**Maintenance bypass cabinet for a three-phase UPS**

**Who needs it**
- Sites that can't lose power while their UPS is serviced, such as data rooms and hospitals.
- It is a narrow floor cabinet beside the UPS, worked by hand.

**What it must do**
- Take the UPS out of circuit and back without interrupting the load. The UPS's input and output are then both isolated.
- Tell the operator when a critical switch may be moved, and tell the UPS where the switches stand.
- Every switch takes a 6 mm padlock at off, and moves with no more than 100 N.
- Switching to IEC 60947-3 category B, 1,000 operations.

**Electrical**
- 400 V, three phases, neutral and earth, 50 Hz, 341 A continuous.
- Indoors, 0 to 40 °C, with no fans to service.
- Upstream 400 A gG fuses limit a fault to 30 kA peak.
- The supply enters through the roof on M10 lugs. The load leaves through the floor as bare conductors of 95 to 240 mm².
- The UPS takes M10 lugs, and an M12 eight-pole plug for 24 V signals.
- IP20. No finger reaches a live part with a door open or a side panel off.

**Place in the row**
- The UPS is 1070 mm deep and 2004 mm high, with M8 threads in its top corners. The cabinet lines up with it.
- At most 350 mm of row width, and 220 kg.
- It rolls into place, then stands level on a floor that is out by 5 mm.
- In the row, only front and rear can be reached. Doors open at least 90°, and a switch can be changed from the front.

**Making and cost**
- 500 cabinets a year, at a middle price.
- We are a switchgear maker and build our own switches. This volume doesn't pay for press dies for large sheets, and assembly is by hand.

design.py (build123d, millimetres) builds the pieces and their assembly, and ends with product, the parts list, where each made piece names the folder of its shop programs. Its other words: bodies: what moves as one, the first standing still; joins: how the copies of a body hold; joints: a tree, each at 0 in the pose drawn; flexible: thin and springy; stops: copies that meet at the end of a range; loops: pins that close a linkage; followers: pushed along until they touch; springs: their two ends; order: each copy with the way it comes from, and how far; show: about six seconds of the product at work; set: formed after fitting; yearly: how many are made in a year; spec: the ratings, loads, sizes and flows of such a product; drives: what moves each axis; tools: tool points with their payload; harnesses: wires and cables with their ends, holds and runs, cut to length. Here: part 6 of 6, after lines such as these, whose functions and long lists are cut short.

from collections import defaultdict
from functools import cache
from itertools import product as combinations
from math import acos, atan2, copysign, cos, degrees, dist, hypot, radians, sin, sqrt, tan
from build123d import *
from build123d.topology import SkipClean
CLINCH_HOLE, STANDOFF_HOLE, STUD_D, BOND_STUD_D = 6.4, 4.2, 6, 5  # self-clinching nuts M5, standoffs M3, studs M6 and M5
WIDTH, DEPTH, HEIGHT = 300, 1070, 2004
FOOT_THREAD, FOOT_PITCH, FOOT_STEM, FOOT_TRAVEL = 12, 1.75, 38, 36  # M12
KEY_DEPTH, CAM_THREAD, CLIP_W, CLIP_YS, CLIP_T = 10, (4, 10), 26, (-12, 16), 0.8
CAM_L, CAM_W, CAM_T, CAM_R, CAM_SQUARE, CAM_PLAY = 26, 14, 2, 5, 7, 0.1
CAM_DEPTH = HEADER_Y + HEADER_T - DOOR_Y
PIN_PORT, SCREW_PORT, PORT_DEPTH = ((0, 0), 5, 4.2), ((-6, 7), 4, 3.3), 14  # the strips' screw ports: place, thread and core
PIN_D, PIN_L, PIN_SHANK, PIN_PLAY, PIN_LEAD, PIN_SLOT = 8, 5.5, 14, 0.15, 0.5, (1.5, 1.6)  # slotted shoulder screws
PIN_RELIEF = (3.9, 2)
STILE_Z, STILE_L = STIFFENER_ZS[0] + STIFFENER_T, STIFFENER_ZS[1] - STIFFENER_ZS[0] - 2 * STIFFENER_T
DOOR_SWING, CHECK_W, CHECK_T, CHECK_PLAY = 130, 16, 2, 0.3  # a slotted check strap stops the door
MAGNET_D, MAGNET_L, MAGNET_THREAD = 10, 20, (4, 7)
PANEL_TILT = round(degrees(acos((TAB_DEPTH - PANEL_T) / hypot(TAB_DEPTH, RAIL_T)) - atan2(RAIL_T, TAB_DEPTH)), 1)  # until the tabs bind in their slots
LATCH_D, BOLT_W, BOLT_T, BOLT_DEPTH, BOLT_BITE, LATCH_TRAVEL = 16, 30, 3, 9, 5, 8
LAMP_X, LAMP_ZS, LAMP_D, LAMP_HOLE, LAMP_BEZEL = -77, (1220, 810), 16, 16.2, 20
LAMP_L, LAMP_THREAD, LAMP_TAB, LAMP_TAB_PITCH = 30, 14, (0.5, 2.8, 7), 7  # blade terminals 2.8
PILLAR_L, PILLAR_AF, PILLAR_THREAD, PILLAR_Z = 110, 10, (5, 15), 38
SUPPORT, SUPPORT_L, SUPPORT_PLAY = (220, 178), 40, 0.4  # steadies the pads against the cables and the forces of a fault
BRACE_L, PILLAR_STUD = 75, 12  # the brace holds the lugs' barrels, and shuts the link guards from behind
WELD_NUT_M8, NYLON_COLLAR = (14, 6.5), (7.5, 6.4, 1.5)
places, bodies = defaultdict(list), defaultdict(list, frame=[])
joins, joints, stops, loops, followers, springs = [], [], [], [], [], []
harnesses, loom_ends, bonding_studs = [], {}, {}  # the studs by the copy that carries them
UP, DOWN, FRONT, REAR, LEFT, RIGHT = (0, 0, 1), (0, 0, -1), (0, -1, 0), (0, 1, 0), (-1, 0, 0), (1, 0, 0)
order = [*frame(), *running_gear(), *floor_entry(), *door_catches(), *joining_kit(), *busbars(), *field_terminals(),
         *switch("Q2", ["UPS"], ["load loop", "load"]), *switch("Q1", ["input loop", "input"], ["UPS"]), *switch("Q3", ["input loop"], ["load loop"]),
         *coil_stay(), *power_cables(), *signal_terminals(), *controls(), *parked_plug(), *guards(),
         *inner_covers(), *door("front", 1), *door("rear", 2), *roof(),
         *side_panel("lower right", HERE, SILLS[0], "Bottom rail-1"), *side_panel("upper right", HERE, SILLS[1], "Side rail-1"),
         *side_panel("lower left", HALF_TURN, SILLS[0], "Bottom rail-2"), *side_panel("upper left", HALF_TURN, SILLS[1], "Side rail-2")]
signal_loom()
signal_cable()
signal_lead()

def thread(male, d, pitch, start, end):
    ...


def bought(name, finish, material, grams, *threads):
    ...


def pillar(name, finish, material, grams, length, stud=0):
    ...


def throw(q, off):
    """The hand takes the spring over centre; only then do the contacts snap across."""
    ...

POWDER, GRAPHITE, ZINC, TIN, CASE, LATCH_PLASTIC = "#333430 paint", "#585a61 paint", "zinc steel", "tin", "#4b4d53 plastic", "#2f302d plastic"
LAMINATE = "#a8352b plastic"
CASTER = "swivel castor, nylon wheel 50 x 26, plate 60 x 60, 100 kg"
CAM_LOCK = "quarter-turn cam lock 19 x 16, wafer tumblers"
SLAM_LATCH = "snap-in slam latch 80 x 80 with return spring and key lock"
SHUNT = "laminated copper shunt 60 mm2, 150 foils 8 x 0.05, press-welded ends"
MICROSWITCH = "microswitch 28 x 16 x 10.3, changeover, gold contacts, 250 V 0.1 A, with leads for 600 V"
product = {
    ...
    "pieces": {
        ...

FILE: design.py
        "Door stile": {"folder": "door_stile", "material": "aluminium 6063-T6", "finish": POWDER,
                       "threads": [thread(False, PIN_PORT[1], 0.8, s * STILE_L / 2, s * (STILE_L / 2 - PORT_DEPTH)) for s in (-1, 1)]},
        "Check strap": {"folder": "check_strap", "material": "steel DC01", "finish": ZINC},
        "Badge": {"folder": "badge", "material": "aluminium 5052-H32", "finish": "#3d6b4c paint"},
        "Hinge leaf": {"folder": "hinge_leaf", "material": "mild steel S235", "finish": POWDER},
        "Hinge pin": {"folder": "hinge_pin", "material": "free-cutting steel 11SMnPb30", "finish": ZINC,
                      "threads": [thread(True, PIN_PORT[1], 0.8, PIN_RELIEF[1], PIN_SHANK)]},
        "Lock cam": {"folder": "lock_cam", "material": "steel DC01", "finish": ZINC},
        "Catch bracket": {"folder": "catch_bracket", "material": "steel DC01", "finish": POWDER},
        "Side panel": {"folder": "side_panel", "material": "steel DC01", "finish": POWDER},
        "Front cover": {"folder": "front_cover", "material": "steel DC01", "finish": GRAPHITE},
        "Rear cover": {"folder": "rear_cover", "material": "steel DC01", "finish": GRAPHITE},
        "Switch plate": {"folder": "switch_plate", "material": "galvanised steel DX51D", "finish": ZINC},
        "Board plate": {"folder": "board_plate", "material": "galvanised steel DX51D", "finish": ZINC},
        "Rail plate": {"folder": "rail_plate", "material": "galvanised steel DX51D", "finish": ZINC},
        "Bar carrier": {"folder": "bar_carrier", "material": "galvanised steel S350GD", "finish": ZINC},
        "Cable carrier": {"folder": "cable_carrier", "material": "galvanised steel DX51D", "finish": ZINC},
        "Stay arm": {"folder": "stay_arm", "material": "galvanised steel DX51D", "finish": ZINC},
        "Stay bar": {"folder": "stay_bar", "material": "galvanised steel DX51D", "finish": ZINC},
        "Cleat stay": {"folder": "cleat_stay", "material": "galvanised steel DX51D", "finish": ZINC},

        "Cleat": {"folder": "cleat", "material": "BMC", "finish": "#8c2a1e plastic"},
        "Interface board": {"folder": "interface_board", "material": "FR4", "finish": "green plastic"},
        "Insulator": {"folder": "insulator", "material": "BMC", "finish": "#8c2a1e plastic"},
        "Insulator insert": {"folder": "insulator_insert", "material": "brass C360", "finish": "brass"},
        "Terminal bar": {"folder": "terminal_bar", "material": "copper ETP", "finish": TIN},
        "Neutral bar": {"folder": "neutral_bar", "material": "copper ETP", "finish": TIN},
        "Earth bar": {"folder": "earth_bar", "material": "copper ETP", "finish": TIN},
        "Screw terminal": {"folder": "screw_terminal", "material": "brass C360", "finish": TIN},
        "Nut plate": {"folder": "nut_plate", "material": "mild steel S235", "finish": ZINC},
        "Bar guard": {"folder": "bar_guard", "material": "PC V0", "finish": "clear"},
        "Supply lid": {"folder": "supply_lid", "material": "GPO-3 laminate", "finish": LAMINATE},
        "Supply floor": {"folder": "supply_floor", "material": "GPO-3 laminate", "finish": LAMINATE},
        "Load lid": {"folder": "load_lid", "material": "GPO-3 laminate", "finish": LAMINATE},
        "Load floor": {"folder": "load_floor", "material": "GPO-3 laminate", "finish": LAMINATE},
        "Terminal cover": {"folder": "terminal_cover", "material": "PC V0", "finish": "clear"},
        "Supply cover": {"folder": "supply_cover", "material": "PC V0", "finish": "clear"},
        "Link guard": {"folder": "link_guard", "material": "PC V0", "finish": "clear"},
        "Link tray": {"folder": "link_tray", "material": "PC V0", "finish": "clear"},
        "Link support": {"folder": "link_support", "material": "GPO-3 laminate", "finish": LAMINATE},
        "Lug brace": {"folder": "lug_brace", "material": "GPO-3 laminate", "finish": LAMINATE},
        "Bypass brace": {"folder": "bypass_brace", "material": "GPO-3 laminate", "finish": LAMINATE},
        "Outer link": {"folder": "outer_link", "material": "copper ETP", "finish": TIN},
        "Middle link": {"folder": "middle_link", "material": "copper ETP", "finish": TIN},
        "Inner link": {"folder": "inner_link", "material": "copper ETP", "finish": TIN},
        "Switch base": {"folder": "switch_base", "material": "BMC", "finish": CASE},
        "Switch cover": {"folder": "switch_cover", "material": "BMC", "finish": CASE},
        "Fascia": {"folder": "fascia", "material": "PC V0", "finish": CASE},
        "Terminal shield": {"folder": "terminal_shield", "material": "PC V0", "finish": CASE},
        "Toggle": {"folder": "toggle", "material": "BMC", "finish": "black plastic"},
        "Crossbar": {"folder": "crossbar", "material": "BMC", "finish": "#c9c3b0 plastic"},
        "Strap": {"folder": "strap", "material": "copper ETP", "finish": "silver"},
        "Contact tip": {"folder": "contact_tip", "material": "silver contact AgSnO2", "finish": "silver"},
        "Contact arm": {"folder": "contact_arm", "material": "copper ETP", "finish": "copper"},
        "Arc plate": {"folder": "arc_plate", "material": "steel DC01", "finish": ZINC, "set": True},
        "Pole core": {"folder": "pole_core", "material": "electrical steel M400-50A", "finish": "blue epoxy"},
        "Chute cheek": {"folder": "chute_cheek", "material": "vulcanised fibre", "finish": "#9a4a38 plastic"},
        "Arc barrier": {"folder": "arc_barrier", "material": "vulcanised fibre", "finish": "#9a4a38 plastic"},
        "Side plate": {"folder": "side_plate", "material": "steel DC01", "finish": ZINC},
        "Upper link": {"folder": "upper_link", "material": "steel C45", "finish": "blackened steel"},
        "Lower link": {"folder": "lower_link", "material": "steel C45", "finish": "blackened steel"},
        "Yoke": {"folder": "yoke", "material": "steel C45", "finish": "blackened steel"},
        "Pivot rivet": {"folder": "pivot_rivet", "material": "mild steel S235", "finish": ZINC, "set": True},
        "Trunnion": {"folder": "trunnion", "material": "free-cutting steel 11SMnPb30", "finish": ZINC},
        "Spacer": {"folder": "spacer", "material": "free-cutting steel 11SMnPb30", "finish": ZINC},
        "Knee pin": {"folder": "knee_pin", "material": "steel C45", "finish": "blackened steel"},
        "Anchor pin": {"folder": "anchor_pin", "material": "steel C45", "finish": "blackened steel"},
        "Crank pin": {"folder": "crank_pin", "material": "steel C45", "finish": "blackened steel"},
        "Main spring": {"folder": "main_spring", "material": "spring steel", "finish": "blackened steel"},
        "Contact spring": {"folder": "contact_spring", "material": "spring steel", "finish": "blackened steel"},
        "Weld nut": bought("hexagon weld nut DIN 929 M12", POWDER, "steel", 14, thread(False, 12, FOOT_PITCH, 0, 10)),
        "Weld nut M8": bought("hexagon weld nut DIN 929 M8", POWDER, "steel", 5, thread(False, 8, 1.25, 0, WELD_NUT_M8[1])),
        "Levelling foot": bought("levelling foot M12 x 38, pad 28", "blackened steel", "steel", 90, thread(True, 12, FOOT_PITCH, 0, FOOT_STEM)),
        "Caster plate": bought(CASTER, ZINC, "steel", 150),
        "Caster fork": bought(CASTER, "blackened steel", "steel", 80),
        "Caster wheel": bought(CASTER, "black plastic", "PA6", 55),
        "Lock barrel": bought(CAM_LOCK, "chrome", "zinc", 21),
        "Lock plug": bought(CAM_LOCK, "chrome", "zinc", 20, thread(False, 4, 0.7, -CAM_DEPTH - CAM_T, -CAM_DEPTH - CAM_T + CAM_THREAD[1])),
        "Lock clip": bought("push-on spring clip for a cam lock 19 x 16", "blackened steel", "spring steel", 3),
        "Door buffer": bought("push-in rubber buffer 12 x 24", "black rubber", "rubber", 3),
        "Door magnet": bought("deep pot magnet 10 x 20, tapped M4, 24 N", ZINC, "steel", 11, thread(False, 4, 0.7, 0, MAGNET_THREAD[1])),
        "Check bush": bought("round spacer 8 x 3 for M5", "nickel", "brass", 0.7),
        "Check riser": bought("round spacer 12 x 10 for M5", "nickel", "brass", 7.5),
        "Latch housing": bought(SLAM_LATCH, LATCH_PLASTIC, "PC-ABS", 45),
        "Latch slider": bought(SLAM_LATCH, LATCH_PLASTIC, "PC-ABS", 15),
        "Lamp": bought("LED pilot lamp 16 mm, 24 V 0.5 W, blade terminals", "#2c4436 plastic", "PC", 9, thread(True, LAMP_D, 1, 0, -LAMP_THREAD)),
        "Lamp nut": bought("panel nut M16 x 1", "nickel", "brass", 5, thread(False, LAMP_D, 1, 0, 5)),
        "DIN rail": bought("DIN rail 35 x 7.5, slotted, 100 long", ZINC, "steel", 32),
        "Terminal block": bought("feed-through screw terminal block 2.5 mm2, 24 A, for DIN rail", "grey plastic", "PA6 V0", 8),
        "End clamp": bought("screw end clamp for DIN rail", "grey plastic", "PA6 V0", 12),
        "Earth tab": bought("weld tab, blade 6.3 x 0.8", "nickel", "steel", 1),
        "Door tab": bought("screw-on tab, blade 6.3 x 0.8", TIN, "brass", 1),
        "Thrust washer": bought("plastic thrust washer 8.4 x 16 x 1", "black plastic", "acetal (POM)", 0.2),
        "Tie mount": bought("self-adhesive cable tie mount 8 x 16", "black plastic", "PA6", 0.5),
        "Grommet": bought("rubber grommet, bore 16, for a hole of 19 in sheet 2", "black rubber", "rubber", 1),
        "Signal plug": bought("M12 plug, 8 poles, A-coded, 30 V 2 A, moulded on its lead", "black plastic", "TPU", 15),
        "Plug tie": {**bought("cable tie 4.8 x 120", "black plastic", "PA6", 0.6), "flexible": True},
        "Pillar": pillar("insulating", "white plastic", "PA6 V0", 10, PILLAR_L),
        "Short pillar": pillar("steel", ZINC, "steel", 23, SUPPORT_L),
        "Brace pillar": pillar("steel", ZINC, "steel", 50, BRACE_L, PILLAR_STUD),
        "Cable lug": bought("tubular crimp lug 150 mm2 M10, narrow palm", TIN, "copper", 130),
        "Lug sleeve": bought("heat-shrink sleeve 32/16 x 45, 600 V", "black rubber", "TPE", 3),
        "Bar sleeve": bought("heat-shrink busbar sleeve 40/20 x 410, 1 kV", "blue rubber", "TPE", 22),
        "Lug cap": bought("push-on insulating cap for a lug of 150 mm2, 1 kV", "black rubber", "TPE", 9),
        "Cable tie": {**bought("cable tie 4.8 x 200", "black plastic", "PA6", 1), "flexible": True},
        "Shunt foils": {**bought(SHUNT, "copper", "copper", 38), "flexible": True},
        "Shunt end": bought(SHUNT, "copper", "copper", 5),
        "Auxiliary switch": bought(MICROSWITCH, "black plastic", "PBT-GF30", 7),
        "Auxiliary plunger": bought(MICROSWITCH, "red plastic", "PBT-GF30", 0.1),
        "Conical washer": bought("conical spring washer DIN 6796 M10, drawn flat", ZINC, "spring steel", 6),
        "Stud M6": {"bought": "STUD M6x16"},
        "Bonding stud": {"bought": "STUD M5x12"},
        "Check stud": {"bought": "STUD M5x25"},
        "Earth stud": {"bought": "STUD M10x30"},
        "Link stud": {"bought": "STUD M10x25"},
        "Clinch nut": {"bought": "CLINCH M5"},
        "Standoff": {"bought": "STANDOFF M3x8"},
        "Cover screw": {"bought": "ISO7045 M5x10", "finish": "blackened steel"},
        "Pillar screw": {"bought": "ISO7045 M5x16"},
        "Guard screw": {"bought": "ISO7045 M5x12"},
        "Cam screw": {"bought": "ISO7045 M4x8"},
        "Magnet screw": {"bought": "ISO7045 M4x8"},
        "Board screw": {"bought": "ISO7045 M3x6"},
        "Stile screw": {"bought": "ISO10642 M4x12", "finish": "blackened steel"},
        "Tab screw": {"bought": "TAPPING 2.9x6.5"},
        "Toggle screw": {"bought": "TAPPING 3.5x16"},
        "Auxiliary screw": {"bought": "TAPPING 2.9x16"},
        "Strap screw": {"bought": "TAPPING 4.2x16"},
        "Case screw": {"bought": "TAPPING 4.2x16"},
        "Shield screw": {"bought": "TAPPING 4.2x25"},
        "Switch screw": {"bought": "ISO4762 M5x60"},
        "Clamping screw": {"bought": "ISO4026 M20x25", "finish": ZINC},
        "Joining bolt": {"bought": "ISO4017 M8x16"},
        "Gland bolt": {"bought": "ISO4017 M5x10", "finish": "blackened steel"},
        "Cleat bolt": {"bought": "ISO4017 M6x60"},
        "Insulator bolt": {"bought": "ISO4017 M8x14"},
        "Bar bolt": {"bought": "ISO4017 M8x20"},
        "Earth bolt": {"bought": "ISO4017 M8x25"},
        "Tunnel bolt": {"bought": "ISO4017 M10x25"},
        "Lug bolt": {"bought": "ISO4017 M10x30"},
        "Long lug bolt": {"bought": "ISO4017 M10x35"},
        "Nut M5": {"bought": "ISO7040 M5"},
        "Nut M6": bought("serrated flange nut DIN 6923 M6", ZINC, "steel", 3, thread(False, STUD_D, 1, 0, 6)),
        "Nut M8": {"bought": "ISO4032 M8"},
        "Nut M10": {"bought": "ISO4032 M10"},
        "Washer M5": bought("large plain washer ISO 7093 M5", ZINC, "steel", 1.5),
        "Washer M6": {"bought": "ISO7089 M6"},
        "Washer M8": bought("conical spring washer DIN 6796 M8, drawn flat", ZINC, "spring steel", 3),
        "Toothed washer": bought("toothed lock washer DIN 6798 A M5", ZINC, "spring steel", 0.3),
        "Arm pin": bought("knurled hinge pin 4 x 20, hardened", "blackened steel", "steel", 2),
        "Crank clip": {"bought": "DIN6799 4"},
    },
    "bodies": bodies, "joins": joins, "joints": joints, "stops": stops, "loops": loops, "followers": followers, "springs": springs,
    "harnesses": harnesses, "order": order,
    # Alone it tips sideways at 9 degrees on its feet and at 4 on its casters; in use it is bolted to the UPS or the floor, and until then to its two packed outriggers
    "drives": [], "tools": [],  # everything is worked by hand, and it carries no work
    "show": [
        {"move": {"front lock": 90}, "seconds": 0.5},
        {"move": {"front door": DOOR_SWING - 5}, "seconds": 1.2},
        {"light": True, "seconds": 0.3},  # the UPS is on internal bypass: the lamps allow switching
        *throw("Q2", off=True),  # the load is on bypass
        *throw("Q1", off=True),  # the UPS's phases are isolated; its neutral is not
        *throw("Q1", off=False),
        *throw("Q2", off=False),
        *throw("Q3", off=True),  # normal running
        {"move": {"upper right latch": LATCH_TRAVEL, "rear lock": 90}, "seconds": 0.4},
        {"move": {"upper right panel": PANEL_TILT, "rear door": DOOR_SWING - 5}, "seconds": 1.2},
    ],
    "spec": {
        "size": [WIDTH, DEPTH, HEIGHT],
        "grams": 169000,
        "volts": 400, "amps": 341, "hz": 50, "ip": 20, "cooling": "AN",
        "ka": 30,  # conditional: the upstream fuses (gG 400 A) or limiting breaker cut a fault of 30 kA off at 30 kA peak, which the contacts must bear shut; they need stiffer springs for it
        "bil_kv": 6, "watts_lost": 400,  # estimates
        "mates": [["Terminal bar-1", "bar end 30"], ["Terminal bar-4", "bar end 30"], ["Neutral bar-1", "bar end 30"], ["Earth bar-1", "bar end 30"],
                  ["Cable lug-1", "lug M10"], ["DIN rail-1", "DIN rail"], ["Terminal block-1", "DIN foot"], ["Post cap-1", "M8"], ["Weld nut M8-1", "M8"]],
        # A switch leaves by the front, once the front cover, its fascia and shields, six nuts and four screws are off; plate, links and cables stay
        "swap": {"pull": FRONT, "grip": "Switch cover-2", "release": "bolts", "live": False, "tools": True},
        "loads": [{"joint": "Q3 handle", "newtons": 200},  # the hardest push of a hand
                  {"on": "Terminal bar-1", "newtons": 780, "way": LEFT}],  # a fault of 30 kA peak between bars at 60 centres
    },
}
